Hello,

We run paint lines for large vehicle panels and want a new six-axis painting robot on a floor pedestal. Today's manual spraying is uneven, and nobody should have to stand in the solvent mist. We expect to take 400 robots a year.

The robot carries a 15 kg applicator, whose centre of mass lies up to 100 mm in front of the mounting face. It reaches 2,800 mm from the waist axis to the wrist. The waist should swing through at least 280 degrees, the three main axes should each reach 140 deg/s, and each wrist axis should make a full turn either way. It should return to a point within 0.5 mm at the mounting face.

The applicator centres on a 104 mm outside diameter. It is held by six M6 screws on a 92 mm circle, with a 6 mm dowel on the same circle. Its hoses form a bundle 55 mm thick, which must not sweep over wet paint or wind up round the arm.

The booth is a zone 1 explosive gas area, with overspray and thinner on everything. Our control cabinet stands outside it and supplies 200 V three-phase motor power, 24 V for brakes and 5 V for encoders. Clean compressed air is available.

The arm should pivot at least 1.3 m above the floor. The foot may cover 850 x 850 mm. Our hoist takes 600 kg, and the robot must come off its pedestal in one lift.

This is a premium product: uptime matters more than price, though money should go only where it earns its keep. The maker is a machine builder used to castings and machining. At this volume it can't pay for permanent metal moulds for large parts, and its fitters assemble by hand with a hoist.

Regards,
Paint systems purchasing

## Design

**1. What the stretched arm asks of each joint**

The worst static case is the arm level, with 15 kg at 3.01 m from the shoulder. I estimate 95 kg for the upper arm, 55 for the elbow, 25 for the forearm and 18 for the wrist.

- Shoulder: (95 x 0.6 + 55 x 1.5 + 25 x 2.1 + 18 x 2.8 + 15 x 3.01) x 9.81 = 2,820 N m.
- Elbow: (55 x 0.1 + 25 x 0.7 + 18 x 1.4 + 15 x 1.61) x 9.81 = 710 N m.
- Wrist roll: the load lies at most 234 mm off the axis, so 34 N m.
- Waist: no weight to hold, but about 560 kg m² to swing.

**2. Hoses go through the wrist**

With a solid wrist, a 55 mm bundle lies outside at about 107 mm radius. One full turn then takes up 2π x 107 = 670 mm of hose, which would have to hang slack over wet paint. So the wrist is hollow, with 64 mm clear.

Its three axes follow each other at 70 degrees, and their two crossings are 100 mm apart. The flange can tilt 140 degrees from the forearm, while no single bend exceeds 70. The hoses rise outside the robot into an open bay at the elbow, pass a 3 mm steel bulkhead and follow a groove along the forearm.

**3. Wrist motors sit behind the elbow**

Motors in the wrist would bring electricity next to the paint and take the room of the bore. They would also move three gearmotors of 3.3 kg about 1.3 m outward, which adds some 125 N m at elbow and shoulder.

Three 600 W motors with 12 to 1 gearheads therefore stand in the elbow housing. Welded shafts of 20 x 2 mm tube run down the closed side of the forearm to pinions on three hollow gears. Roll gets 1.9 x 12 x 104/18 x 0.88, or about 115 N m, bend 100 and turn 95. A sliding spline at each front end takes up heat growth. Bend goes through one bevel pair and turn through two. Ground shims set the bevels to 0.03 mm of backlash.

**4. Sparks: one purged room**

Six flameproof motors would each need a heavy housing and sealed entries. Instead the castings form one room kept above booth pressure. Air enters at the base, passes the three joints through their cable tubes and leaves at the elbow.

A flow switch must show 400 l/min for four minutes before power comes on. That is 1,600 l through a free volume I estimate at 200 l. Only intrinsically safe circuits are live before that.

**5. A shoulder without a balancer**

A spring balancer would need room beside the turret and add a wearing part. A 24 N m motor with a spur stage and a hollow cycloidal reducer, 39 x 90/24 = 146 to 1, gives 3,080 N m. The waist's 15 N m motor would give 1,930 and fail here. The 32 N m brake holds 4,680 N m.

Waist and shoulder share reducer, gear and gear case. Eleven M12 screws hold each reducer by friction: 11 x 57 kN x 0.1 x 0.165 m = 10,300 N m, against a peak of 7,700. A torque wrench may leave a quarter less preload, so about 7,700: these must be tightened by angle. The waist's 5,400 N m peak brings the stretched arm to speed in about 0.3 s, leaving out the rotor. The elbow has an 8 N m motor and a smaller reducer, rated 980 N m.

**6. The upper arm is a closed box with a cable channel**

The arm stands beside the turret, and the elbow brings the forearm back over the waist's centre plane. Cables need an opening along the arm, but a cover on soft foam carries little shear.

An 8 mm web therefore closes a box behind the channel. At mid-length its twist constant is 4 x 26,200² / 87 = 3 x 10⁷ mm⁴, before the four core holes. An open channel of the same walls has about 3 x 10⁵.

All castings above the base are A356 aluminium. An iron arm with the same walls would add over 75 kg, which breaks the hoist limit and overloads the shoulder.

**7. Cables that turn with the joints**

The cables are rated for 360 degrees of twist a metre.

- Waist: 160 degrees each way on 490 mm, or 326 a metre.
- Shoulder: 135 degrees on 431 mm, or 313 a metre.
- Elbow: the motor's plugs stand close to the axis and block a straight run, so the harness lies in a coil of one and a quarter turns that winds and unwinds. I estimate 348 a metre, too close to call: the coil has to be worked out at both ends of travel.

**8. Ends of travel**

The waist has a steel lug that meets polyurethane buffers on a post at 163 degrees, 3 past its range. The post bears the drive's peak torque: 24 kN x 75 mm / 9,900 mm³ = 180 of 345 MPa. A full-speed runaway bends it, and it is then replaced.

Shoulder and elbow have no hard stop. Two sensors at each read a gap in the end of the cable tube. One marks the start of a slow zone, the other lies 0.5 degrees past the range.

The shoulder turns 135 degrees each way, and I estimate that a creeping arm stops 5.5 degrees short of the stop post. With 140 degrees it would stop 0.5 short, which is too little between an aluminium arm and a steel post in explosive gas.

**9. Grease, thinner and hoses kept apart**

PTFE and nylon liners shut the hose bore off from the gears. The wrist's rotary seals are PTFE and its static O-ring is FFKM, because thinner swells common rubber. The covers' foam and the base's FKM seal have yet to be soaked in it.

**10. Standing on the floor**

A welded steel pedestal 700 mm high puts the shoulder at 1,435 mm. Its 760 mm foot takes six M30 anchors. The iron base sits on it with two pins and four M20 bolts. The shoulder's peak torque alone pulls one bolt with up to 7,700 / 0.566 m = 14 kN.

**Making**

- Large housings, covers and wrist bodies: sand cast, because 400 a year does not pay for dies. They are then milled or turned, and drilled in jigs.
- Thin steel plates and brackets: laser cut, and bent where needed.
- Gears and pinions: 42CrMo4, turned, toothed, hardened, with ground seats.
- Liner bends: nylon powder, with no tool.
- Gaskets: closed-cell foam on steel spacers, so the screws clamp metal.
- Bought: motors, reducers, gearheads, bearings, seals, sensors, valves, plugs and clamps.

**Assembly and service**

1. Weld, machine and anchor the pedestal.
2. Build the waist drive aside, bolt it to the turret, then add waist ring, lug and base.
3. Lower this onto the pedestal's pins. Fit the stop post and the shoulder drive.
4. Fit the upper arm, elbow, wrist motors, shafts and forearm.
5. Build the wrist on a bench. Two long dowels guide it before its three splines enter.
6. Draw in the harness, plug in the motors and close the covers.
7. Test purge, brakes and stop circuit, and set zeros with pins in the gauge holes.

Hood, cap and arm cover open onto plugs and cables. Grease nipples are reached from outside or under the covers. An M20 eye in the elbow housing lifts the robot off its pedestal, with the arm upright and the elbow folded.

**Check against the brief**

| Target | Verdict |
|---|---|
| 15 kg, centre 100 mm out | not shown: 2,820 of 3,080 N m, on estimated masses; weigh the parts, and lighten the arm if they exceed it; motor heating to be tested |
| Reach 2,800 mm | met: 1,400 + 1,400 |
| Waist 280 degrees | met: 320 |
| Main axes 140 deg/s | met: 160, at up to 3,900 of 4,000 rpm; shoulder and elbow must slow down toward the ends of their travel |
| Wrist, one turn each way | met: one and a half |
| Return within 0.5 mm | not shown: tooth play may reach 0.53 mm; to be cut, then tested |
| Applicator face | met: 104 mm, six M6 threads and a 6 mm dowel hole on 92 mm |
| 55 mm hose bundle | met for room in the wrist: 64 mm clear; hose life to be tested; keeping off wet paint is open, as the loose run up to the elbow has no carrier in the model yet |
| Zone 1 | to be tested and certified |
| Cabinet supplies | met for the three named; the cabinet also needs barriers and switch amplifiers for the intrinsically safe circuits |
| Pivot at 1.3 m | met: 1,435 mm |
| Foot 850 mm | met: 760 mm |
| Lift 600 kg | met by estimate: 530 kg; to be weighed |
| Premium cost | not costed |
| Uptime | open: life of reducers, bearings and cables to be worked out |

Weak spots still open:

- The wrist's spur teeth are not ground after hardening. Their 0.12 mm of backlash gives 0.12/78 x 148 = 0.23 mm at the flange from roll alone, before the gearheads. Bend adds 0.17 and the waist 0.13, in all 0.53: the teeth must be ground and set closer.
- The hoses pass bends of only 36 mm centreline radius, to be checked against their least bend radius.
- Shoulder and elbow rely on sensors and brakes. At full speed the stretched arm brings 2,200 J, and its fall through the slow zone 2,700. The shoulder's brake takes only 4,680 x 1.04 = 4,900 J there, before any delay. It needs a stronger brake or an earlier slow zone.
- The elbow's cable coil needs a flex life test.

To measure before release: where the shoulder's brake stops it, with 15 kg and the forearm level.

design.py (build123d, millimetres) builds the pieces and their assembly, and ends with product, the parts list, where each made piece names the folder of its shop programs. Its other words: bodies: what moves as one, the first standing still; joins: how the copies of a body hold; joints: a tree, each at 0 in the pose drawn; loops: pins that close a linkage; couples: gears, screws, belts and cables; cables: drawn only; order: each copy with the way it comes from, and how far; show: about six seconds of the product at work; stands: false if it is held, hung or bolted down; mounted: what a wall, door or bench holds; yearly: how many are made in a year; spec: the ratings, loads, sizes and flows of such a product; turn: leaves its place by turning; drives: what moves each axis; tools: tool points with their payload; tolerances: datums, sizes and fits that matter, by piece. Part 1 of 5:

FILE: design.py
"""Six-axis painting robot with a hollow three-roll wrist, 15 kg at 2,800 mm, on a steel pedestal."""

import math
from collections import namedtuple
from functools import cache
from types import SimpleNamespace

from build123d import *


# ---------------------------------------------------------------- axes and pose
PEDESTAL_H = 700
SHOULDER_H = 735
UPPER_ARM = 1400
FOREARM = 1400
WRIST_ANGLE = 70  # from J4 to J5, and back from J5 to J6
WRIST_OFFSET = 100  # along J5
FLANGE_REACH = 80  # along J6
HEADING, LEAN, DROOP, ROLL = -58, 57, 28.5, -6  # J1; upper arm from upright; forearm below level; J4
FOLD = 90 - LEAN + DROOP
TRAVEL = dict(waist=160, shoulder=135, elbow=165, wrist=540)  # to each side

# ---------------------------------------------------------------- general sizes
DRAFT = math.tan(math.radians(1.5))
PLAY, TIGHT, SEAT_PLAY = 0.02, 0.008, 0.06  # on the radius: of a spigot, of a bearing's journal, and of a large milled seat for a bought part
SLIP, KEYWAY_PLAY = 0.03, 0.02  # over size: the hole that slides onto a dowel, and an H9 keyway in the middle of its band
EDGE_BREAK, TORCH_EDGE = 0.4, 2  # chamfers on machined and on torch-cut edges
GASKET, GASKET_GAP, SPACER_D = 3, 2, 8  # closed-cell foam, free and squeezed; each screw clamps through a steel spacer
GASKET_HOLE = SPACER_D - 0.4
RELIEF = 3  # a machined pad over the cast face round it
PLUG, BIG_PLUG = 8, 12  # thread and length of the flush plugs
SLANT = 23  # of the rims under hood and cap
PITCH = {3: 0.5, 4: 0.7, 5: 0.8, 6: 1, 8: 1.25, 10: 1.5, 12: 1.75, 16: 2, 20: 2.5, 22: 1.5}
CLEAR = {3: 3.4, 4: 4.5, 5: 5.5, 6: 6.6, 8: 9, 10: 11, 12: 13.5, 16: 17.5, 20: 22}
HEAD = {3: (5.5, 2.5), 4: (7, 3), 5: (8.5, 4), 6: (10, 5), 8: (13, 6), 10: (16, 8), 12: (18, 10), 16: (24, 14), 20: (30, 17)}  # ISO 4762: head, key

# pedestal and base
PEDESTAL_W, PEDESTAL_WALL, PEDESTAL_BEND = 570, 8, 10
TOP_W, TOP_T, TOP_R, TOP_EDGE = 590, 47, 12, 5  # faced flat from 50 plate after welding
FOOT_W, FOOT_T, FOOT_R, ANCHOR_AT, ANCHOR_D, FOOT_HOLE = 760, 25, 30, 335, 33, 400  # for M30 floor anchors
BASE_H, BASE_WALL, BASE_FOOT_W, BASE_FOOT_T, BASE_BOLT_AT = 228, 18, 484, 20, 200
BASE_LOW, BASE_HIGH = (238, 150), (214, 136)  # half width, half length of a side between the bolt pockets
BASE_DECK, BASE_CEILING = 134, 196
BASE_LEAN = math.degrees(math.atan((BASE_LOW[0] - BASE_HIGH[0]) / BASE_H))
PANEL_W, PANEL_H, PANEL_T, PANEL_Z = 244, 184, 4, 122
WINDOW_W, WINDOW_H, WINDOW_AT = 196, 84, -28
# The sockets stand inside the purged base, on a plate that hangs from its deck. The cabinet's cables come in by the gland, and their plugs pass through the opening behind its plate.
SOCKETS, SOCKET_D, SOCKET_BACK, BLUE_BACK = {"Main socket": (88, 70), "Power socket": (-88, 70), "Signal socket": (0, 38)}, 52, 20, 14
HANGER_Y, HANGER_W, HANGER_Z, HANGER_NECK, HANGER_FOOT, HANGER_SCREWS = 36, 248, (4, 106), 98, 32, [(-40, 58), (40, 58)]
GLAND_D, GLAND_PLATE, GLAND_SCREW_AT, GLAND_OPENING = 63, (124, 100), (53, 33), 82
BAR_L, BAR_W, BAR_T, BAR_WAYS, BAR_PITCH = 184, 15, 8, 10, 15  # the earth bar, in a niche behind the access cover
NICHE_H, NICHE_DEPTH, NICHE_WALL, BAR_AT = 42, 21, 12, 36
CORD_AT, CORD, CORD_GROOVE = (231, 140, 25), 4, (5, 3.1)  # the O-ring under the base, and its groove
BOARD_W, BOARD_H, BOARD_T, BOARD_AT, STANDOFF = 90, 56, 1.6, 45, 10
CELL_AT, BOARD_PLUG = (0, -13), (-18, 19)
# The waist's stop. The post bears the drive's peak torque; a runaway at full speed bends it, which takes up the arm's 2 kJ, and it is then renewed.
POST_W, POST_T, POST_R, POST_X, POST_FOOT, POST_TOP = 46, 28, 12, 214, 26, 327
POST_SLOPE, POST_SLOPE_AT = 25, 272  # its head slopes back, so that the lowered upper arm swings past
POST_PAD_W, POST_PAD_H, POST_PAD_X = 146, 200, (198, 241)  # the post stands in a channel of this pad
STOP_ANGLE, BUFFER_D, BUFFER_L, BUFFER_Z = 163, 25, 16, 275
LUG_W, LUG_H, LUG_T, LUG_FLAT = 152, 66, 17, 180

# the three main drives: z = 0 on the reducer's flange, the motor above it at +x
MODULE, PINION_TEETH, PINION_W, PINION_HUB, BACKLASH = 2, 24, 30, 10, 0.16  # a backlash is that of a mesh: each gear gives half
TOOTH_LEAD = 1  # chamfer on the ends of teeth that slide into mesh
MOTOR_W, MOTOR_FLANGE, MOTOR_PILOT, MOTOR_BOLTS, MOTOR_SHAFT, MOTOR_SHAFT_L, MOTOR_KEY = 130, 14, 110, 145, 24, 46, 8
MOTOR_RECESS = 5.6  # for the 4 mm pilot and a 2 mm O-ring
MOTOR_L = dict(waist=240, shoulder=320, elbow=190)
MOTOR_TURN = dict(waist=90, shoulder=-90, elbow=0)  # on its four screws: the large motors' sockets stand clear of the harness
ENCODER_L = 45
BIG = SimpleNamespace(flange=180, flange_t=30, spigot=150, spigot_h=20, bolts=165, bolt=12, carrier=130, depth=100, out_bolts=100, out_bolt=16, hub=56, hub_bolts=47,
                      tube=35, tube_bolts=46, seal_w=10, teeth=90, gear_z=26, gear_w=25, room=58, height=70, ratio=39, dowel=(16, 32), washer=(17, 40, 6), sensors=(150, 210))
SMALL = SimpleNamespace(flange=120, flange_t=20, spigot=96, spigot_h=18, bolts=110, bolt=10, carrier=82, depth=55, out_bolts=68, out_bolt=10, hub=48, hub_bolts=40,
                        tube=30, tube_bolts=40, seal_w=8, teeth=76, gear_z=32, gear_w=20, room=58, height=74, ratio=45, dowel=(10, 24), washer=(10.5, 25, 4), sensors=(95, 135))
for size in (BIG, SMALL):
    size.centres = MODULE * (size.teeth + PINION_TEETH) / 2
CASE_R, PILOT_H, TUBE_WALL, TUBE_FLANGE, O_RING_GROOVE = 197, 6, 4, 6, 2.3
RING_R, RING_LOW, RING_HIGH, RING_LIP, RING_BOLTS = 212, -22, 38, 12, 189
RING_SEAM = (RING_R - 5, 2, 8)  # the groove round the ring: its floor's radius, and its two sides
# Shoulder and elbow each have two sensors that look at the end of the cable tube. A gap is cut right through its wall there: either way round it uncovers one sensor
# where the slow zone begins (75.5 and 125.5 degrees) and the other OVERTRAVEL past the range. Each is swung on its screws until it switches at that angle
SENSOR_L, SENSOR_W, SENSOR_H, SENSOR_FACE, SENSOR_GAP = 40, 16, 12, 4, 0.5
TUBE_END, OVERTRAVEL = 14, 0.5
BUSH_WALL, BUSH_L, BUSH_LIP = 1.5, 26, 2  # in both mouths of each tube

# turret and hood
TURRET_Z, TURRET_R, TURRET_WALL, TURRET_FLOOR = 330, 203, 12, 26
SHOULDER_FACE, BULGE_Y, RIM_Z, RIM_W = -90, -186, 425, 26
WAIST_MOTOR_ANGLE, SHOULDER_MOTOR_ANGLE = 135, 60
PAD = [(-80, 392, 8), (150, 392, 8), (146, 520, 30), (76, 685, 12), (-80, 685, 22)]  # raised panel on front and back
PAD_T, PLAQUE, PLAQUE_AT = 7, (126, 106), (4, 520)
SIDE_PLUGS, FRONT_PLUGS = [(-90, 368), (90, 368)], [(-45, 368), (110, 368), (-30, 655)]
BEAD_Z, BEAD_L, BEAD_W, BEAD_H = 392, 350, 20, 4  # the rib under the hood
EYE_Y, EYE_ANGLE = -30, 65
# The turret has two harness clamps: one high over the waist, which leans past the shoulder's motor, and one on the shoulder's axis, on a bracket that reaches in under the hood.
WAIST_CLAMP, CLAMP_LEAN, SHOULDER_CLAMP, CLAMP_STAND = (-58, 615), 22, 160, -SHOULDER_FACE - TURRET_FLOOR
BRACKET_T, BRACKET_W, BRACKET_BEND, BRACKET_FOOT, BRACKET_END, BRACKET_R, BRACKET_ANGLE = 8, 44, 10, 104, 14, 5, 45
BRACKET_SCREW_AT, BRACKET_DOWEL_AT, BRACKET_PITCH, BRACKET_DOWEL, BRACKET_PLAY = 71, 91, 24, (6, 20), 0.3
LIP_W, LIP_T, SHELL = 15, 8, 6  # screwed lip and wall of hood and cap
HOOD_L, HOOD_R = 552, 200
HOOD_CROWN = [(10, -6), (66, 102), (134, 170), (226, 191), (326, 166), (430, 97), (541, -6)]  # along the rim, above it

# upper arm: z = 0 on the rim under the cover, z toward the turret
ARM_RIM_Y, ARM_DEPTH, ARM_WALL, ARM_FLOOR = -332, 143, 14, 10
DRUM_R, DRUM_H, BARREL_R, BARREL_H = 204, 167, 139, 204
BEAM_R, BAND_W, BAND_STEP = (196, 131), 24, 2
BARREL_BLEND, BLEND_ARC = 16, 110  # where the barrel rises from the beam
DECK_T = (26, 20)
WEB_Z, WEB_T, BOX_ENDS, BOX_WALL = 50, 8, (130, 1310), 10  # a web closes the beam to a box, against twist
CORE_HOLES, CORE_HOLE_D, ARM_CLAMPS, BOSS_Z = range(325, 1100, 250), 60, (450, 700, 950), 46
LOOM_ARM, LOOM_TURRET, LOOM_BASE = 20, (218, 755), 86  # where the harness runs in each link (in the turret: y and z where it turns back); the arm's clamps stand 8 clear of the cover
LOOM_BOW = [(0, 0, 13), (150, 87, 13), (380, 0, LOOM_ARM)]
COIL = [(0, 140), (30, 100), (52, 64), (66, 40), (76, 28), *[(80, z) for z in range(23, 12, -2)]]  # the harness's coil in the elbow's well, in mid-range: radius and z in even steps
COIL_WRAP, COIL_LAY, COIL_SHARE = 450, -175, 0.65  # its angle, its cables' lay round each other, and the part of the elbow's turn that it takes
COVER_H, COVER_T = 19, 10

# elbow housing and forearm: x along the forearm from the elbow axis
ELBOW_SIDE, ELBOW_FACE, ELBOW_FRONT, ELBOW_OUT, ELBOW_BOSS, FRONT_WALL = -106, -125, 238, 135, 131, 24
ELBOW_PROFILE = [(ELBOW_FRONT, -128), (5, -168, 130), (-188, -88, 62)]
CAP_RIM = [(0, -104), (250, -143, 130), (458, -88, 52)]
CAP_CROWN = [(6, -6), (100, 58), (230, 127), (318, 164), (387, 142), (428, 72), (444, -6)]
SEAL_PAD, MOTOR_PAD, ELBOW_GREASE = 50, 126, [(22, 78), (22, -78)]
SCREW_LEDGE = (121, 35)  # radius and height of the ring that takes the reducer's screws
# The robot is lifted with the upper arm upright and the elbow folded, by the M20 eye in the back of the elbow housing, which is then on top, 1,500 over the centre of gravity.
# The turret's two eyes lift base and turret without the arm, and the pedestal is lifted by its four M20 holes.
TRANSPORT_Y = -78
PILLAR_T, PILLAR_W, PILLAR_H, PILLAR_AT, PILLAR_CLAMP = 16, 40, 37, 60, 27  # it carries the harness's last clamp
BAY_X, BAY_Y, BAY_H, BAY_MOUTH, BAY_WALL = 150, (-95, -10), 76, 52, 8  # the hoses' bay behind the bulkhead: open below, and walled off from the purged room
CHEEK, CHEEK_Y = [(146, -142, 20), (346, -108, 20), (346, 125, 20), (146, 125, 30)], -136  # its lower edge follows the housing's
PLATE_T, ROOT_T, BOLT_POCKET = 12, 20, 10
ROOT_X = ELBOW_FRONT + PLATE_T
ROOT = [(-128, -126, 18), (ELBOW_OUT - 1, -103, 14)]
FORE_IN, FORE_TOP, FORE_RIDGE, FORE_H, FORE_ROOT_H, FORE_FLARE, FORE_WALL = 28, 74, 121, 98, 109, 440, 8
GROOVE_R, GROOVE_FROM = 45, 560
GUSSET, GUSSET_T = [(ROOT_X + 15, -46), (420, 20, 350), (620, FORE_IN + 6), (ROOT_X + 15, FORE_IN + 6)], 11  # it sweeps into the flank
FORE_END, END_T, HOSE_BORE = 1180, 18, 70
BULKHEAD, BULKHEAD_AT, BULKHEAD_T = (138, 168), (-51, 0), 3
PORTS = {7: [(-104 + 17 * i, 52 - 17 * j) for i in range(4) for j in range(5)], 10: [(-75, 71)],
         18: [(-102, -38), (-71, -38), (-102, -65), (-71, -65), (-32, 52), (-4, 52)]}
UNIONS, UNION_D = [(-23, 8), (-23, -50)], 20
CLIP_AT = (806, FORE_IN, 65)  # a plugged hole for the applicator's hose clip

# wrist drive: z runs back along J4 from the wrist point
WRIST_MODULE, WRIST_PINION, WRIST_FACE, GEARHEAD_RATIO = 1.5, 18, 12, 12
WRIST_BACKLASH = 0.12  # as hobbed: hardening, run-out and the centres may take 0.16 of depth before a mesh closes
TRAINS = dict(roll=SimpleNamespace(teeth=104, angle=0, z=81, seat=108), bend=SimpleNamespace(teeth=90, angle=50, z=111, seat=142),
              turn=SimpleNamespace(teeth=90, angle=-50, z=127, seat=142))
for train in TRAINS.values():
    train.centres = WRIST_MODULE * (train.teeth + WRIST_PINION) / 2
    train.at = (train.centres * math.cos(math.radians(train.angle)), train.centres * math.sin(math.radians(train.angle)))
SHAFTS = [train.at for train in TRAINS.values()]
SERVO_W, SERVO_L, SERVO_BOLTS, GEARHEAD_L, GEARHEAD_PILOT, GEARHEAD_BOLTS = 60, 150, 70, 80, 40, 52
STUB_D, STUB_L, KEY_W, KEY_L = 14, 35, 5, 25
SHAFT_D, SHAFT_WALL, COUPLING_D, COUPLING_L, COUPLING_SOCKET, COUPLING_SCREW_AT = 20, 2, 26, 55, 25, 16.5
SPLINE = SimpleNamespace(module=0.5, teeth=30, pressure=25, hub=(7.1, 8.15), length=20, relief=8)  # involute, 16 over the tips, a sliding fit
JOURNAL, PINION_BEARING, PINION_BEARING_W = 17, 40, 12  # 6203-2RS: it locates the pinion's shaft and keeps the grease in
NEEDLE_BORE, NEEDLE_TRACK, NEEDLE_D, NEEDLE_W = 22, 26, 34, 16  # NKI 22/16, next to the teeth
COUPLING_FROM, COUPLING_TO = ELBOW_FRONT + 5.5, FORE_END - 7.5
SHAFT_L = COUPLING_TO - COUPLING_FROM - 2 * (COUPLING_L - COUPLING_SOCKET)

# wrist
HOUSING_REAR, HOUSING_FRONT, NOSE_FRONT = FOREARM - FORE_END, 70, 60
HOUSING_BACK = [(-96, -102, 94), (76, -102, 25), (130, 0, 60)]
HOUSING_FACE = [(-92, -95, 90), (60, -95, 76), (131, 0, 66)]
BODY_R, BODY_BEND, BODY_ROOM, KNUCKLE_R, KNUCKLE_ROOM, SNOUT_R, FLANGE_R = 77, 82, 68.5, 60, 48.5, 56, 52
CUFF_R, CUFF_W = 79, 8  # the band round the roll body, which covers the gap at the nose
SLIM = 8  # section of the crossed roller bearings
ROLL_BORE, BEND_BORE, TURN_BORE = 75, 60, 40  # their bores' radii
ROLL_AT, BEND_AT, TURN_AT, STEP = 68, 52, 42, 2  # their distances from the axes' crossings
PAIR = 2 * SLIM  # turn sleeve, idler and spindle each run in two of them
BEVEL_MODULE, BEVEL_BACKLASH, CONE = 2.5, 0.03, (180 - WRIST_ANGLE) / 2  # each pair is lapped after hardening and kept together, which no step says
SHIM = 1.7  # one behind a gear of each bevel mesh, ground to set its backlash
OUTER_BEVEL = SimpleNamespace(teeth=51, bore=55, toe=36.5, web=39.5, body=62.5)
INNER_BEVEL = SimpleNamespace(teeth=35, bore=36, toe=24, web=29, body=43)
IDLER_WEB, TANG_W, TANG_R = 7, 10, 35  # the crown's two tangs, in the slots of the idler's web
SPINDLE_END, SLEEVE_END, CLAMP_T, HUB_DOWEL = 72, 158, 6, (4, 14)
GEAR_BORE, REAR_BORE = 65, 45  # of the bend gear's and the turn gear's bearings, radii
LINER_R, LINER_BORE, LINER_LIP, LINER_SPIGOT, LINER_END, LINER_SOCKET, LINER_LEG = 34, 32, 35.2, 33.5, 31, 4, 35.5
LINER_TRACK, SEAL_GROOVE, LINER_SEAL_W, LINER_SEAL_AT = 35.5, (34, 2.15), 2, 33.6  # the rotary seals that shut the gears' room off from the hose bore
SEAL_BEAD = SEAL_GROOVE[0] + 0.4  # each groove is half open: its seal snaps over this low side
LINER_GAP = 2  # between the PTFE hose liner, which grows with heat, and the collar that turns in front of it
LINER_CORD, LINER_GROOVE = 2.5, (33.4, 3.15)  # the O-ring between hose liner and housing, which stands still

# harness: each cable's diameter, and its radius and angle in the loom
ARM_STRANDS = {"elbow power": (10, 12, 150), "elbow encoder": (6, 12, 198), "bend encoder": (6, 12, 236), "bend power": (7, 12, 276), "exhaust": (4, 12, 311), "roll encoder": (6, 12, 344),
               "roll power": (7, 12, 23), "turn encoder": (6, 12, 62), "turn power": (7, 12, 101), "elbow sensor 1": (4, 3.5, 30), "elbow sensor 2": (4, 3.5, 150), "forearm earth": (4, 3.5, 270)}
STRANDS = {**ARM_STRANDS, "shoulder power": (12, 22, 217), "shoulder encoder": (6, 22, 264), "shoulder sensor 1": (4, 22, 0), "shoulder sensor 2": (4, 22, 25), "turret earth": (4, 22, 60),
           "upper arm earth": (4, 22, 90), "waist power": (12, 22, 311), "waist encoder": (6, 22, 180)}
FREE_BEND = 40  # a bend that moves begins that far before its corner
ARM_COMB, MAIN_COMB, COMB_W, COMB_SQUEEZE, CABLE_GRIP = 20, 30, 16, 0.8, 0.5  # the clamps' radii; a comb is that much larger, and its holes smaller than their cables

# ---------------------------------------------------------------- frames
BASE = Pos(0, 0, PEDESTAL_H)
TURRET = BASE * Rot(0, 0, HEADING)
ARM_AXES = TURRET * Pos(0, 0, SHOULDER_H) * Rot(0, LEAN - 90, 0)
FORE = ARM_AXES * Pos(UPPER_ARM, 0, 0) * Rot(0, FOLD, 0)
ACROSS, FLIP = Rot(-90, 0, 0), Rot(180, 0, 0)
ARM = ARM_AXES * Pos(0, ARM_RIM_Y, 0) * ACROSS
WAIST_SEAT = Pos(0, 0, TURRET_Z - BIG.height) * Rot(0, 0, WAIST_MOTOR_ANGLE)
SHOULDER_SEAT = Pos(0, SHOULDER_FACE - BIG.height, SHOULDER_H) * ACROSS * Rot(0, 0, SHOULDER_MOTOR_ANGLE)
ELBOW_SEAT = Pos(0, ELBOW_FACE, 0) * ACROSS * Rot(0, 0, 180)
WAIST_DECK = TURRET_Z - BIG.height - BIG.depth
SHOULDER_DECK = SHOULDER_FACE - BIG.height - BIG.depth - ARM_RIM_Y
ELBOW_DECK = ELBOW_FACE - SMALL.depth - ARM_RIM_Y
DRIVE = [TURRET * WAIST_SEAT, TURRET * SHOULDER_SEAT, FORE * ELBOW_SEAT]
OUTPUT = [BASE * Pos(0, 0, WAIST_DECK + BIG.depth), ARM * Pos(0, 0, SHOULDER_DECK + BIG.depth), ARM * Pos(UPPER_ARM, 0, ELBOW_DECK + SMALL.depth)]
SIZES = [BIG, BIG, SMALL]
for size, joint, turn in ((BIG, "shoulder", SHOULDER_MOTOR_ANGLE - 90), (SMALL, "elbow", 0)):  # the two edges of the gap in the cable tube
    size.notch = [angle + turn + side * (180 - TRAVEL[joint] - OVERTRAVEL) for side, angle in zip((-1, 1), size.sensors)]
LUG_TURN = Rot(0, 0, 180 - WAIST_MOTOR_ANGLE)
SIN, COS = math.sin(math.radians(SLANT)), math.cos(math.radians(SLANT))
HOOD_PLANE = Plane((0, TURRET_R, RIM_Z), x_dir=(0, -SIN, COS), z_dir=(0, COS, SIN))
CAP_PLANE = Plane((ELBOW_FRONT, ELBOW_OUT, 0), x_dir=(-COS, -SIN, 0), z_dir=(-SIN, COS, 0))
WAIST_CLAMP_SEAT = Pos(WAIST_CLAMP[0], -CLAMP_STAND, WAIST_CLAMP[1]) * ACROSS * Rot(0, 0, -90 - CLAMP_LEAN)
BRACKET_SEAT = Pos(0, -CLAMP_STAND, SHOULDER_H) * ACROSS * Rot(0, 0, -BRACKET_ANGLE) * Pos(CLAMP_STAND, 0)
EYES = [Pos(0, EYE_Y, SHOULDER_H) * Rot(0, lean, 0) * Pos(0, 0, TURRET_R + RELIEF) for lean in (EYE_ANGLE, -EYE_ANGLE)]
SIDE = {name: Plane(Rot(0, 0, turn) * Pos(BASE_LOW[0], 0, 0) * Rot(0, -BASE_LEAN, 0) * Pos(0, 0, PANEL_Z) * Plane.YZ.location)
        for name, turn in dict(entry=90, purge=180, access=270).items()}
WRIST = FORE * Plane((FOREARM, 0, 0), x_dir=(0, 1, 0), z_dir=(-1, 0, 0)).location
TO_NEXT = Rot(0, 180 - WRIST_ANGLE, 0) * Rot(0, 0, 180)  # from one bevel gear's axis to its mate's; they mesh at +x of each
ROLL_AXIS = WRIST * Rot(0, 0, 90 - ROLL)
BEND_AXIS = ROLL_AXIS * TO_NEXT
FAR_END = Pos(0, 0, WRIST_OFFSET) * Rot(0, 180, 0)
TURN_AXIS = BEND_AXIS * FAR_END * TO_NEXT


# ---------------------------------------------------------------- sketches and holes
def polar(r, angle):
    return (r * math.cos(math.radians(angle)), r * math.sin(math.radians(angle)))


def ring_of(r, count, start=0, at=(0, 0)):
    return [(at[0] + x, at[1] + y) for x, y in (polar(r, start + 360 * k / count) for k in range(count))]


def both(points):
    """The points and, backward, their mirror images across x."""
    return list(points) + [(p[0], -p[1], *p[2:]) for p in points[::-1] if p[1]]


def up(z):
    return Plane.XY.offset(z)


def down(z):
    return Plane((0, 0, z), x_dir=(1, 0, 0), z_dir=(0, 0, -1))


def on(place, plane):
    return Plane(place * plane.location)


def outline(corners):
    """A polygon of corners (x, y) or (x, y, radius)."""
    with BuildSketch() as sketch:
        with BuildLine():
            Polyline(*[c[:2] for c in corners], close=True)
        make_face()
        for c in corners:
            if len(c) > 2:
                fillet(sketch.vertices().sort_by_distance((*c[:2], 0))[0], c[2])
    return sketch.sketch


def inset(corners, by):
    """The corners of an anticlockwise polygon, moved inward."""
    moved = []
    for a, b, c in zip(corners[-1:] + corners[:-1], corners, corners[1:] + corners[:1]):
        u, v = (Vector(b[:2]) - Vector(a[:2])).normalized(), (Vector(c[:2]) - Vector(b[:2])).normalized()
        p = Vector(b[:2]) + Vector(0, 0, 1).cross(u + v) * (by / (1 + u.dot(v)))
        moved.append((p.X, p.Y, *[max(r - math.copysign(1, u.cross(v).Z) * by, 4) for r in b[2:]]))
    return moved


def oblong(w, h, r, at=(0, 0)):
    return [(at[0] + i * w / 2, at[1] + j * h / 2, r) for i, j in ((-1, -1), (1, -1), (1, 1), (-1, 1))]


def broken(profile):
    """A turned profile of (r, z) or (r, z, chamfer), with its chamfers as points."""
    points = []
    for a, b, c in zip(profile[-1:] + profile[:-1], profile, profile[1:] + profile[:1]):
        points += [tuple(Vector(b[:2]) + (Vector(n[:2]) - Vector(b[:2])).normalized() * b[2])[:2] for n in (a, c)] if len(b) > 2 else [b]
    return points


def half_section(profile):
    return Plane.XZ * outline(broken(profile))


def cast_section(corners):
    return Plane.XZ * outline(corners)


def band(r0, r1, z0, z1):
    return [(r0, z0), (r1, z0), (r1, z1), (r0, z1)]


def recess(r, face, floor, lead=0.5):
    """The room of a round seat, with a lead-in at its mouth."""
    way = math.copysign(lead, floor - face)
    return [(0, face), (r + lead, face), (r, face + way), (r, floor), (0, floor)]


Holes = namedtuple("Holes", "plane points d depth kind head", defaults=("drill", None))  # kind: drill, tap or ream; head: a counterbore


def core_hole(t):
    """Diameter and full depth of the drill that goes first."""
    if t.kind == "tap":
        return round(t.d - PITCH.get(t.d, 0) + 0.01, 1), t.depth + 3 * PITCH.get(t.d, 0)
    return (round(t.d - (0.2 if t.d <= 13 else 0.5), 1), t.depth + 1) if t.kind == "ream" else (t.d, t.depth)


def drill(*tables):
    """Sinks each table's holes from its plane into the part that is being built."""
    for t in tables:
        r, (core, depth) = t.d / 2, core_hole(t)
        mouth = [(t.head[0] / 2, 0), (t.head[0] / 2, -t.head[1]), (r, -t.head[1])] if t.head else [(r, 0)]
        foot = [(r, -t.depth), (core / 2, -t.depth)] if t.kind == "tap" else [(r, -depth)]
        foot += [(core / 2, -depth)] * (t.d - core > 0.3)
        tool = Solid.revolve(half_section([(0, 0), *mouth, *foot, (0, -depth - 0.3 * core)]).face(), 360, Axis.Z)
        add([t.plane.location * Pos(*p) * tool for p in t.points], mode=Mode.SUBTRACT)


def seats(place, table, lift=0.0):
    """Where the screws or pins of a table of holes stand."""
    return [place * table.plane.location * Pos(*p, lift - (table.head[1] if table.head else 0)) for p in table.points]


def radial(r, z, angle):
    return Plane((*polar(r, angle), z), x_dir=(0, 0, 1), z_dir=(*polar(1, angle), 0))


def gauge_hole(plane, d):
    """One of a pair across a joint: the two pins of the mastering gauge go in when the axis stands at zero"""
    return Holes(plane.offset(0.5), [(0, 0)], d, d + 1.5, "ream")


def plug_hole(plane, wall, d=PLUG):
    return Holes(plane.offset(0.5), [(0, 0)], d, wall + 4, "tap")


def tooth_angle(module, teeth, r, backlash, pressure=20):
    """Half the angle, in radians, that an involute tooth fills at radius r."""
    pitch, pressure = module * teeth / 2, math.radians(pressure)
    roll = math.acos(min(pitch * math.cos(pressure) / r, 1))
    thickness = (math.pi * module - backlash) / 2
    return thickness / (2 * pitch) + math.tan(pressure) - pressure - math.tan(roll) + roll


def tip_radius(module, teeth):
    return module * (teeth / 2 + 1)


def spur_teeth(module, teeth, backlash, pressure=20, radii=None):
    """A spur gear's outline with a tooth on +x. radii: root and tip, if the teeth are not of full depth."""
    root, tip = radii or (module * (teeth / 2 - 1.25), tip_radius(module, teeth))
    start = max(root, module * teeth / 2 * math.cos(math.radians(pressure)))
    flank = [(r, math.degrees(tooth_angle(module, teeth, r, backlash, pressure))) for r in (start, (3 * start + 2 * tip) / 5, tip)]
    step = 360 / teeth
    with BuildLine() as tooth:
        for side in (-1, 1):
            ThreePointArc(*[polar(r, side * half) for r, half in flank])
            if start > root:
                Line(polar(root, side * flank[0][1]), polar(start, side * flank[0][1]))
        ThreePointArc(*[polar(tip, side * flank[2][1]) for side in (-1, 0, 1)])
        Line(polar(root, flank[0][1]), polar(root, step - flank[0][1]))
    return Wire([edge.rotate(Axis.Z, k * step) for k in range(teeth) for edge in tooth.edges()])


def spline_teeth(radii, play=0):
    return spur_teeth(SPLINE.module, SPLINE.teeth, 2 * play, SPLINE.pressure, radii)


def bevel_point(gear, height):
    """(r, z) on a bevel gear's back cone, at that height over the pitch cone. The apex is the origin."""
    r, cone = BEVEL_MODULE * gear.teeth / 2, math.radians(CONE)
    return (r + height * math.cos(cone), r / math.tan(cone) - height * math.sin(cone))


def bevel_rim(gear):
    """The blank from the bore over toe, tip cone and back cone to the body."""
    tip = bevel_point(gear, BEVEL_MODULE)
    back = bevel_point(gear, (gear.body - bevel_point(gear, 0)[0]) / math.cos(math.radians(CONE)))
    return [(gear.bore, gear.toe), (gear.toe * tip[0] / tip[1], gear.toe), tip, (gear.body, back[1])]


def bevel_flank(gear, height):
    """A point of the gap's flank at the heel: the involute of the back cone's spur gear."""
    teeth = gear.teeth / math.cos(math.radians(CONE))
    r = BEVEL_MODULE * teeth / 2 + height
    x, z = bevel_point(gear, height)
    half = r / x * (math.pi / teeth - tooth_angle(BEVEL_MODULE, teeth, r, BEVEL_BACKLASH))
    ray, pitch = Vector(*polar(x, math.degrees(half)), z), Plane.XZ.from_local_coords(bevel_point(gear, 0))
    return ray * (pitch.dot(pitch) / ray.dot(pitch))


BEVEL_ROOT, BEVEL_TIP = -1.2 * BEVEL_MODULE, 1.1 * BEVEL_MODULE


def bevel_gaps(gear):
    """The tooth gaps, one of them on +x."""
    left = [bevel_flank(gear, h) for h in (BEVEL_ROOT, 0, BEVEL_TIP)]
    right = [Vector(p.X, -p.Y, p.Z) for p in left[::-1]]
    ends = [Wire([Edge.make_three_point_arc(*[p * k for p in left]), Edge.make_line(left[2] * k, right[0] * k),
                  Edge.make_three_point_arc(*[p * k for p in right]), Edge.make_line(right[2] * k, left[0] * k)]) for k in (0.72, 1.03)]
    gap = Solid.make_loft(ends, ruled=True)
    return [Rot(0, 0, 360 * k / gear.teeth) * gap for k in range(gear.teeth)]


def dome(corners, crown, narrow, blend, wall):
    """The swell of hood or cap: sides that lean in from the rim, under a crown that curves along it."""
    height = max(h for _, h in crown) + 10
    foot = [(x - 30 if x < 50 else crown[-1][0] + 4 if x > 400 else x, *rest) for x, *rest in inset(corners, LIP_W)]
    foot, top = inset(foot, wall), inset([(x, y * narrow, *[r * narrow for r in rest]) for x, y, *rest in foot], wall)
    line = Edge.make_spline([Vector(p) for p in crown])
    points = [line @ (k / 12) + (line % (k / 12)).cross(Vector(0, 0, wall)) for k in range(13)]
    with BuildPart() as swell:
        loft([up(-4.5) * outline(foot), up(height) * outline(top)], ruled=True)
        with BuildSketch(Plane.XZ.offset(-220), Plane.XZ.offset(220)):
            with BuildLine():
                Spline(*points)
                Line(points[-1], points[0])
            make_face()
        loft(mode=Mode.INTERSECT)
        fillet([e for e in swell.faces().sort_by(Axis.Z)[-1].edges() if e.bounding_box().max.Z > 0], blend - wall)
    return swell.part


# ---------------------------------------------------------------- pedestal
BASE_BOLTS = [c[:2] for c in oblong(2 * BASE_BOLT_AT, 2 * BASE_BOLT_AT, 0)]
BASE_DOWELS = [(225, 174), (-225, -174)]  # a round and a diamond pin, pressed into the pedestal; the base slides onto them
ANCHORS = [(i * ANCHOR_AT, j * ANCHOR_AT) for i in (-1, 1) for j in (i, 0, -i)]
CORD_PATH = [(*tuple(Vector(CORD_AT[0], side * CORD_AT[1]).rotate(Axis.Z, 90 * k))[:2], CORD_AT[2]) for k in range(4) for side in (-1, 1)]
TOP_HOLES = dict(bolts=Holes(up(TOP_T), BASE_BOLTS, 20, TOP_T + 5, "tap"), dowels=Holes(up(TOP_T), BASE_DOWELS, 12, 20, "ream"))


def make_pedestal_foot():
    with BuildPart() as foot:
        with BuildSketch():
            RectangleRounded(FOOT_W, FOOT_W, FOOT_R)
            with Locations(*ANCHORS):
                Circle(ANCHOR_D / 2, mode=Mode.SUBTRACT)
        extrude(amount=FOOT_T)
        chamfer(foot.edges().group_by(Axis.Z)[-1], TORCH_EDGE)
        Hole(FOOT_HOLE / 2)
    return foot.part


def make_pedestal_wall():
    """One of two channels, welded together along the sides."""
    with BuildPart() as wall:
        with BuildSketch():
            RectangleRounded(PEDESTAL_W, PEDESTAL_W, PEDESTAL_BEND + PEDESTAL_WALL)
            RectangleRounded(PEDESTAL_W - 2 * PEDESTAL_WALL, PEDESTAL_W - 2 * PEDESTAL_WALL, PEDESTAL_BEND, mode=Mode.SUBTRACT)
            Rectangle(2 * PEDESTAL_W, PEDESTAL_W, align=(Align.CENTER, Align.MIN), mode=Mode.SUBTRACT)
        extrude(amount=PEDESTAL_H - TOP_T - FOOT_T)
    return wall.part


def make_pedestal_top():
    with BuildPart() as top:
        with BuildSketch():
            RectangleRounded(TOP_W, TOP_W, TOP_R)
        extrude(amount=TOP_T)
        chamfer(top.edges().group_by(Axis.Z)[-1], TOP_EDGE)
        chamfer(top.edges().group_by(Axis.Z)[0], TORCH_EDGE)
        with BuildSketch(up(TOP_T)):
            add(outline(inset(CORD_PATH, -CORD_GROOVE[0] / 2)))
            add(outline(inset(CORD_PATH, CORD_GROOVE[0] / 2)), mode=Mode.SUBTRACT)
        extrude(amount=-CORD_GROOVE[1], mode=Mode.SUBTRACT)
        drill(*TOP_HOLES.values())
    return top.part


# ---------------------------------------------------------------- base
PANEL_SCREWS = [(i * (PANEL_W / 2 - 10), j * (PANEL_H / 2 - 10)) for i in (-1, 0, 1) for j in (-1, 0, 1) if i or j]
PANELS = ("access", "entry", "purge")
POST_SEAT, POST_SCREWS = Plane.YZ.offset(POST_X), [(0, 55), (0, 115)]
POST_OUTLINE = [(-POST_W / 2, POST_FOOT, POST_R), (POST_W / 2, POST_FOOT, POST_R), (POST_W / 2, POST_TOP, 4), (-POST_W / 2, POST_TOP, 4)]
BAR_SEAT = Plane((0, BAR_AT, -NICHE_DEPTH), x_dir=(0, -1, 0), z_dir=(0, 0, 1))
BAR_HOLES = dict(earth=Holes(up(BAR_T), [(0, BAR_PITCH * (k - (BAR_WAYS - 1) / 2)) for k in range(BAR_WAYS)], 5, BAR_T + 2, "tap"),
                 fixing=Holes(up(BAR_T), [(0, side * (BAR_L / 2 - 8)) for side in (-1, 1)], CLEAR[5], BAR_T + 1))
BASE_HOLES = dict(
    bolts=Holes(up(BASE_FOOT_T), BASE_BOLTS, CLEAR[20], BASE_FOOT_T + 1, head=(36, 2)),
    dowels=Holes(down(0), [(x, -y) for x, y in BASE_DOWELS], 12 + SLIP, BASE_FOOT_T + 1, "ream"),
    output=Holes(down(BASE_DECK), ring_of(BIG.out_bolts, 12, 15), CLEAR[16], WAIST_DECK - BASE_DECK + 1),
    output_dowel=Holes(up(WAIST_DECK), [(BIG.out_bolts, 0)], BIG.dowel[0], BIG.dowel[1] / 2, "ream"),
    post=Holes(POST_SEAT, POST_SCREWS, 10, 22, "tap"), gauge=gauge_hole(Plane((*polar(228, 300), BASE_H)), 6),
    clamp=Holes(on(Rot(0, 0, -90), down(BASE_DECK)), [(73, 0)], 8, 13, "tap"), earth=Holes(on(Rot(0, 0, -90), down(BASE_DECK)), [(-20, 67)], 5, 11, "tap"),
    hanger=Holes(down(BASE_DECK), [(x, -y) for x, y in HANGER_SCREWS], 6, 14, "tap"), bar=Holes(on(SIDE["access"].location, BAR_SEAT), BAR_HOLES["fixing"].points, 5, 9.5, "tap"),
    **{name: Holes(SIDE[name], PANEL_SCREWS, 5, 8, "tap") for name in PANELS})


def base_plan(z, wall=0):
    """A square with a bolt pocket at each corner."""
    half, side = (low + (high - low) * z / BASE_H for low, high in zip(BASE_LOW, BASE_HIGH))
    quarter = [(half, side, 10), (half - 45, side + 5, 25), (side + 5, half - 45, 25), (side, half, 10)]
    corners = [(*tuple(Vector(x, y).rotate(Axis.Z, 90 * k))[:2], r) for k in range(4) for x, y, r in quarter]
    return up(z) * outline(inset(corners, wall))


def base_skin(stock=0):
    floor = WAIST_DECK + PILOT_H
    with BuildPart() as skin:
        loft([base_plan(5), base_plan(BASE_H)], ruled=True)
        fillet(skin.edges().group_by(Axis.Z)[-1], 7)
        foot = oblong(BASE_FOOT_W, BASE_FOOT_W, 34)
        loft([up(z) * outline(inset(foot, z * DRAFT)) for z in (-stock, BASE_FOOT_T)], ruled=True)
        pad = both([(POST_PAD_X[0] - 10, -POST_PAD_W / 2), (POST_PAD_X[1], -POST_PAD_W / 2, 14)])
        with BuildPart():
            loft([up(z) * outline(inset(pad, z * DRAFT)) for z in (5, POST_PAD_H)], ruled=True)
            fillet(edges().group_by(Axis.Z)[-1], 5)
        well = [(0, floor), (BIG.spigot + 6, floor, 8), (BIG.spigot + 10, BASE_H - 22, 5), (BIG.flange + 4, BASE_H - 18, 5), (BIG.flange + 6, BASE_H + 1), (0, BASE_H + 1)]
        revolve(cast_section(well), Axis.Z, mode=Mode.SUBTRACT)
    return skin.part


def base_room(stock=0):
    with BuildPart() as room:
        loft([base_plan(-10, BASE_WALL), base_plan(BASE_CEILING, BASE_WALL)], ruled=True)
        fillet(room.edges().group_by(Axis.Z)[-1], 3.5)
        deck = [(60 - stock / 20, BASE_DECK - stock), (119, BASE_DECK - stock), (120, BASE_DECK), (132, BASE_DECK + 10, 8), (BIG.spigot + 18, BASE_DECK + 14, 14), (BIG.spigot + 24, BASE_CEILING - 6, 8),
                (BIG.spigot + 34, BASE_CEILING + 1), (63, BASE_CEILING + 1)]
        revolve(cast_section(deck), Axis.Z, mode=Mode.SUBTRACT)
        pad = both([(POST_PAD_X[0], -POST_PAD_W / 2, 14), (BASE_FOOT_W, -POST_PAD_W / 2)])
        loft([up(z) * outline(inset(pad, -z * DRAFT)) for z in (RELIEF, POST_PAD_H)], ruled=True, mode=Mode.SUBTRACT)
        lintel = oblong(WINDOW_W + 2 * NICHE_WALL, 2 * NICHE_H, 6, (0, WINDOW_AT + WINDOW_H / 2 + NICHE_H - 1))
        extrude(SIDE["access"] * outline(lintel), -NICHE_DEPTH - NICHE_WALL, mode=Mode.SUBTRACT)
        extrude(SIDE["access"].offset(5) * outline(oblong(WINDOW_W, WINDOW_H + NICHE_H, 14, (0, WINDOW_AT + NICHE_H / 2))), -NICHE_DEPTH - 5)
        for name in PANELS:
            extrude(SIDE[name].offset(5) * outline(oblong(WINDOW_W, WINDOW_H, 14, (0, WINDOW_AT))), -2 * BASE_WALL)
    return room.part


def make_base():
    with BuildPart() as base:
        add(base_skin())
        add(base_room(), mode=Mode.SUBTRACT)
        revolve(half_section(recess(BIG.carrier + SEAT_PLAY, WAIST_DECK + PILOT_H, WAIST_DECK)), Axis.Z, mode=Mode.SUBTRACT)
        extrude(POST_SEAT * outline(inset(POST_OUTLINE, -SEAT_PLAY)), 2 * POST_T, mode=Mode.SUBTRACT)
        drill(*BASE_HOLES.values())
    return base.part


def panel_sketch(hole=CLEAR[5]):
    with BuildSketch() as sketch:
        RectangleRounded(PANEL_W, PANEL_H, 12)
        with Locations(*PANEL_SCREWS):
            Circle(hole / 2, mode=Mode.SUBTRACT)
    return sketch.sketch


BOARD_SCREWS = [c[:2] for c in oblong(BOARD_W - 10, BOARD_H - 10, 0)]
PURGE_HOLES = dict(standoffs=Holes(up(PANEL_T), [(x + BOARD_AT, y + WINDOW_AT) for x, y in BOARD_SCREWS], 3, PANEL_T + 1, "tap"), earth=Holes(down(0), [(20, -7)], 5, PANEL_T + 2, "tap"))
SOCKET_HOLES = dict(screws=Holes(up(PANEL_T), [p for at in SOCKETS.values() for p in ring_of(35, 4, 45, at)], 4, PANEL_T + 2, "tap"),
                    earth=Holes(down(0), [(48, -18)], 5, PANEL_T + 2, "tap"))
HANGER_HOLES = Holes(Plane((0, BASE_DECK - PANEL_T, -HANGER_Y), x_dir=(1, 0, 0), z_dir=(0, -1, 0)), HANGER_SCREWS, CLEAR[6], PANEL_T + 1)
PURGE_AT = {"Purge valve": (-30, WINDOW_AT), "Pressure switch": (-72, -9), "Blue socket": (-72, -51)}
GLAND_SCREWS = [c[:2] for c in oblong(2 * GLAND_SCREW_AT[0], 2 * GLAND_SCREW_AT[1], 0)]
ENTRY_HOLES = Holes(up(PANEL_T), [(x, y + WINDOW_AT) for x, y in GLAND_SCREWS], 5, PANEL_T + 2, "tap")


def make_access_cover():
    with BuildPart() as cover:
        extrude(panel_sketch(), PANEL_T)
    return cover.part


def make_entry_cover():
    with BuildPart() as cover:
        extrude(panel_sketch(), PANEL_T)
        with Locations((0, WINDOW_AT)):
            Hole(GLAND_OPENING / 2)
        drill(ENTRY_HOLES)
    return cover.part


def make_gland_plate():
    with BuildPart() as plate:
        extrude(outline(oblong(*GLAND_PLATE, 8)), PANEL_T)
        Hole(GLAND_D / 2 + 0.25)
        with Locations(*GLAND_SCREWS):
            Hole(CLEAR[5] / 2)
    return plate.part


def make_gland_gasket():
    return gasket(outline(oblong(*GLAND_PLATE, 8)), Circle(GLAND_OPENING / 2), GLAND_SCREWS)


def hanger_web(top):
    low, high = HANGER_Z
    half = [(HANGER_W / 2, low, 8), (HANGER_W / 2, high, 8), (HANGER_NECK / 2, high, 4), (HANGER_NECK / 2, top)]
    return outline(half + [(-x, *rest) for x, *rest in half[::-1]])


def make_socket_plate():
    """Its foot is bent over at the top, to a radius of one thickness."""
    bend = BASE_DECK - 2 * PANEL_T
    with BuildPart() as plate:
        extrude(hanger_web(bend), PANEL_T)
        revolve(plate.faces().sort_by(Axis.Y)[-1], Axis((0, bend, 2 * PANEL_T), (1, 0, 0)), 90)
        extrude(plate.faces().sort_by(Axis.Z)[-1], HANGER_FOOT - 2 * PANEL_T)
        with Locations(*SOCKETS.values()):
            Hole(SOCKET_D / 2)
        drill(*SOCKET_HOLES.values(), HANGER_HOLES)
    return plate.part


def make_purge_plate():
    with BuildPart() as plate:
        extrude(panel_sketch(), PANEL_T)
        with Locations(*PURGE_AT.values()):
            Hole(8.25)
        drill(*PURGE_HOLES.values())
    return plate.part


def make_base_gasket():
    with BuildPart() as gasket:
        extrude(panel_sketch(GASKET_HOLE), GASKET)
        extrude(outline(oblong(PANEL_W - 40, PANEL_H - 40, 8)), GASKET, mode=Mode.SUBTRACT)
    return gasket.part


def make_earth_bar():
    with BuildPart() as bar:
        with BuildSketch():
            Rectangle(BAR_W, BAR_L)
        extrude(amount=BAR_T)
        drill(*BAR_HOLES.values())
    return bar.part


def make_battery_board():
    """Backs up the six encoders"""
    with BuildPart() as board:
        with BuildSketch():
            Rectangle(BOARD_W, BOARD_H)
            with Locations(*BOARD_SCREWS):
                Circle(1.6, mode=Mode.SUBTRACT)
            with Locations(CELL_AT), GridLocations(17, 0, 2, 1):  # for the cell holder's pegs
                Circle(1.6, mode=Mode.SUBTRACT)
        extrude(amount=BOARD_T)
    return board.part


POST_HOLES = dict(bolts=Holes(up(POST_T), POST_SCREWS, CLEAR[10], POST_T + 1, head=(18, 11)),
                  **{name: Holes(Plane((way * POST_W / 2, 0, BUFFER_D / 2), x_dir=(0, 1, 0), z_dir=(way, 0, 0)), [(BUFFER_Z, 0)], 6, 12, "tap") for name, way in (("left", -1), ("right", 1))})
POST_HEAD = Plane(Pos(0, POST_SLOPE_AT, POST_T) * Rot(-POST_SLOPE, 0, 0))
LUG_SEAT, LUG_Z = Plane.YZ.offset(LUG_FLAT), (BIG.height - LUG_H) / 2
LUG_HOLES = dict(screws=Holes(LUG_SEAT.offset(LUG_T), [c[:2] for c in oblong(120, 36, 0, (0, BIG.height / 2))], CLEAR[12], LUG_T + 1, head=(20, 8)),
                 dowels=Holes(Plane((LUG_FLAT, 0, BIG.height / 2), x_dir=(0, 1, 0), z_dir=(-1, 0, 0)), [(0, -14), (0, 14)], 20, 20, "ream"))

def lug_flank(x):
    """A point of the face that lies flat on the buffer at the stop."""
    turn = math.radians(180 - STOP_ANGLE)
    return (x, (POST_W / 2 + BUFFER_L - x * math.sin(turn)) / math.cos(turn))


LUG_PLAN = both([(LUG_FLAT, -LUG_W / 2), (LUG_FLAT + LUG_T, -LUG_W / 2, 2), (*lug_flank(LUG_FLAT + LUG_T), 11), (*lug_flank(POST_X + POST_T + 4), 3)])


def make_stop_post():
    with BuildPart() as post:
        extrude(outline(POST_OUTLINE), POST_T)
        split(bisect_by=POST_HEAD, keep=Keep.BOTTOM)
        drill(*POST_HOLES.values())
    return post.part


def make_stop_lug():
    with BuildPart() as lug:
        extrude(up(LUG_Z) * outline(LUG_PLAN), LUG_H)
        drill(*LUG_HOLES.values())
    return lug.part


# ---------------------------------------------------------------- main drives
def motor_seat(s):
    """Pilot recess and pinion hole of a motor with a 130 mm flange."""
    return [(0, s.height), (MOTOR_PILOT / 2 + 0.5, s.height), (MOTOR_PILOT / 2, s.height - 0.5), (MOTOR_PILOT / 2, s.height - MOTOR_RECESS), (29, s.height - MOTOR_RECESS),
            (29, s.height - MOTOR_SHAFT_L - 3), (0, s.height - MOTOR_SHAFT_L - 3)]


def motor_holes(s):
    return Holes(up(s.height), ring_of(MOTOR_BOLTS / 2, 4, 45, (s.centres, 0)), 8, 15, "tap")


def gear_room(s):
    """From the seal's seat down through the gear's room to the reducer's spigot."""
    return [(s.tube + 10, s.height, 1), (s.tube + 10, s.height - s.seal_w), (s.tube + 3, s.height - s.seal_w), (s.tube + 3, s.room), (s.spigot - 4, s.room),
            (s.spigot - 4, s.spigot_h + 1), (s.spigot + SEAT_PLAY, s.spigot_h + 1), (s.spigot + SEAT_PLAY, 0, 1)]


SENSOR_HOLES = dict(screws=Holes(up(SENSOR_H), [(33, -4), (33, 4)], CLEAR[3], SENSOR_H + 1, head=(6, 2)), socket=Holes(up(SENSOR_H + 3), [(16, 0)], 12, 10))


def sensor_seats(s):
    return [Rot(0, 0, angle) * Pos(s.tube + SENSOR_GAP, 0, s.height) for angle in s.sensors]


def sensor_holes(s, place=Pos(0, 0, 0)):
    return Holes(on(place, up(s.height)), [tuple((seat * Pos(*p)).position)[:2] for seat in sensor_seats(s) for p in SENSOR_HOLES["screws"].points], 3, 7, "tap")


CASE_BOLTS = ring_of(BIG.bolts, 12)
CASE_DOWELS = [polar(180, 105), polar(180, -105)]
GEAR_CASE = [(CASE_R - 0.1, 0, 1), (CASE_R - 0.1, BIG.height, 1), *gear_room(BIG)]
CASE_HOLES = dict(bolts=Holes(up(BIG.height), CASE_BOLTS[1:], CLEAR[12], BIG.height + 1), motor=motor_holes(BIG), dowels=Holes(up(BIG.height), CASE_DOWELS, 10, 15, "ream"),
                  keeper=Holes(down(0), CASE_BOLTS[:1], 12, 24, "tap"), ring=Holes(down(0), ring_of(RING_BOLTS, 6, -15), 6, 16, "tap"), sensor=sensor_holes(BIG),
                  lug=Holes(on(LUG_TURN, LUG_SEAT), LUG_HOLES["screws"].points, 12, 29, "tap"), gauge=gauge_hole(radial(CASE_R, 48, 165), 6),
                  lug_dowels=LUG_HOLES["dowels"]._replace(plane=on(LUG_TURN * Pos(0, 0, BIG.height / 2), LUG_SEAT)))
GREASE_HOLES = [Holes(radial(CASE_R - 0.1, 50, angle), [(0, 0)], 6, 10, "tap") for angle in (135, 285)]  # inlet, outlet
GREASE_DUCTS = [Holes(t.plane, t.points, 5, 53) for t in GREASE_HOLES]
WAIST_RING = [(CASE_R + 1, RING_LOW, 1), (RING_R, RING_LOW, 3), (RING_R, RING_HIGH, 4), (CASE_R, RING_HIGH, 1), (CASE_R, 0), (BIG.flange + 2, 0),
              (BIG.flange + 2, -RING_LIP), (CASE_R + 1, -RING_LIP)]
RING_HOLES = Holes(down(-RING_LIP), CASE_HOLES["ring"].points, CLEAR[6], RING_LIP + 1)
RING_GAP = LUG_W + 2  # for the stop lug


def make_gear_case():
    with BuildPart() as case:
        revolve(half_section(GEAR_CASE), Axis.Z)
        revolve(Pos(BIG.centres, 0) * half_section(motor_seat(BIG)), Axis((BIG.centres, 0, 0), (0, 0, 1)), mode=Mode.SUBTRACT)
        split(bisect_by=on(LUG_TURN, LUG_SEAT), keep=Keep.BOTTOM)
        drill(*CASE_HOLES.values(), *GREASE_HOLES, *GREASE_DUCTS)
    return case.part


def make_waist_ring():
    with BuildPart() as ring:
        add(grooved(WAIST_RING, RING_SEAM))
        chamfer(ring.edges().filter_by(GeomType.CIRCLE).filter_by_position(Axis.Z, RING_SEAM[1] - 1, RING_SEAM[2] + 1).group_by(SortBy.RADIUS)[-1], EDGE_BREAK)
        with BuildSketch(on(LUG_TURN, up(LUG_Z - 1))):
            Rectangle(2 * RING_R, RING_GAP, align=(Align.MIN, Align.CENTER))
        extrude(amount=RING_HIGH, mode=Mode.SUBTRACT)
        drill(RING_HOLES)
    return ring.part


def centre_gear_blank(s):
    tip, top = tip_radius(MODULE, s.teeth), s.gear_z + s.gear_w
    return [(s.hub, s.gear_z, 0.5), (tip, s.gear_z), (tip, top), (tip - 16, top, 1), (tip - 16, s.gear_z + 13), (s.tube + 2, s.gear_z + 13, 0.5), (s.tube + 2, s.gear_z + 3), (s.hub, s.gear_z + 3)]


def gear_holes(s):
    return dict(screws=Holes(up(s.gear_z + 13), ring_of(s.hub_bolts, 6), CLEAR[6], 11), dowel=Holes(up(s.gear_z + 13), [polar(s.hub_bolts, 30)], 6, 11, "ream"))


def centre_gear(s):
    with BuildPart() as gear:
        extrude(up(s.gear_z) * Face(spur_teeth(MODULE, s.teeth, BACKLASH)), s.gear_w, dir=(0, 0, 1))
        blank = centre_gear_blank(s)
        revolve(half_section([(0, blank[2][1]), *broken(blank)[4:], *broken(blank)[:2], (0, s.gear_z)]), Axis.Z, mode=Mode.SUBTRACT)
        drill(*gear_holes(s).values())
    return gear.part


def make_centre_gear():
    return centre_gear(BIG)


def make_elbow_gear():
    return centre_gear(SMALL)


PINION = [(MOTOR_SHAFT / 2, 0, 0.5), (tip_radius(MODULE, PINION_TEETH), 0, TOOTH_LEAD), (tip_radius(MODULE, PINION_TEETH), PINION_W), (21, PINION_W), (21, PINION_W + PINION_HUB, 0.5),
          (MOTOR_SHAFT / 2, PINION_W + PINION_HUB, 0.5)]
PINION_KEYWAY = MOTOR_SHAFT / 2 + 3.3  # DIN 6885
PINION_SCREW = Holes(radial(21, PINION_W + PINION_HUB / 2, 90), [(0, 0)], 5, 11, "tap")


def cut_teeth(module, teeth, backlash, z, width):
    """Takes the tooth gaps out of the blank that is being built."""
    gaps = Face(Wire.make_circle(tip_radius(module, teeth) + 2), [spur_teeth(module, teeth, backlash)])
    extrude(up(z) * gaps, width, dir=(0, 0, 1), mode=Mode.SUBTRACT)


def oversize(profile):
    """A gear's blank with room for the tooth tips."""
    tip = max(p[0] for p in profile)
    return [(r + 1, z, *[c + 1 for c in lead]) if r == tip else (r, z, *lead) for r, z, *lead in profile]


def make_motor_pinion():
    with BuildPart() as pinion:
        revolve(half_section(oversize(PINION)), Axis.Z)
        cut_teeth(MODULE, PINION_TEETH, BACKLASH, 0, PINION_W)
        Box(PINION_KEYWAY, MOTOR_KEY + KEYWAY_PLAY, 200, align=(Align.MIN, Align.CENTER, Align.CENTER), mode=Mode.SUBTRACT)
        drill(PINION_SCREW)
    return pinion.part


def tube_profile(s):
    r, low = s.tube, -s.depth - TUBE_FLANGE
    return [(r - TUBE_WALL, low, 2), (s.tube_bolts + 7, low, 0.5), (s.tube_bolts + 7, -s.depth), (r, -s.depth), (r, s.height + TUBE_END, 1.5), (r - TUBE_WALL, s.height + TUBE_END, 0.5)]


def tube_holes(s):
    return Holes(down(-s.depth - TUBE_FLANGE), ring_of(s.tube_bolts, 4, 45), CLEAR[5], TUBE_FLANGE + 1)


def cable_tube(s):
    with BuildPart() as tube:
        revolve(half_section(tube_profile(s)), Axis.Z)
        with BuildSketch(up(s.height + 1)):
            Polygon((0, 0), *[polar(2 * s.tube, angle) for angle in (s.notch[0], sum(s.notch) / 2, s.notch[1])], align=None)
        extrude(amount=TUBE_END, mode=Mode.SUBTRACT)
        drill(tube_holes(s))
    return tube.part


def make_cable_tube():
    return cable_tube(BIG)


def make_elbow_tube():
    return cable_tube(SMALL)


# ---------------------------------------------------------------- turret and hood
HOOD_RIM = both([(2, -HOOD_R, 22), (HOOD_L, -HOOD_R, HOOD_R - 2)])
HOOD_FORM = (HOOD_RIM, HOOD_CROWN, 0.76, 14)
HOOD_SCREWS = both([(9, -62), (14, -HOOD_R + 12), (125, -HOOD_R + 7), (240, -HOOD_R + 7), *[(HOOD_L - HOOD_R + x, y) for x, y in (polar(HOOD_R - 7, a) for a in (-90, -54, -18))]])
HOOD_HOLES = Holes(up(3 * LIP_T), HOOD_SCREWS, CLEAR[5], 3 * LIP_T + 1, head=(10, 2 * LIP_T + 1))
TURRET_PLUGS = [plug_hole(Plane((x, TURRET_R + (TURRET_R - abs(x)) * DRAFT, z), z_dir=(0, 1, 0)), TURRET_WALL, BIG_PLUG) for x, z in SIDE_PLUGS] + [
    plug_hole(Plane((TURRET_R + pad, y, z), z_dir=(1, 0, 0)), TURRET_WALL + pad, BIG_PLUG) for y, z in FRONT_PLUGS for pad in [PAD_T * (z > PAD[0][1])]]
BRACKET_H = SHOULDER_CLAMP + CLAMP_STAND + BRACKET_END
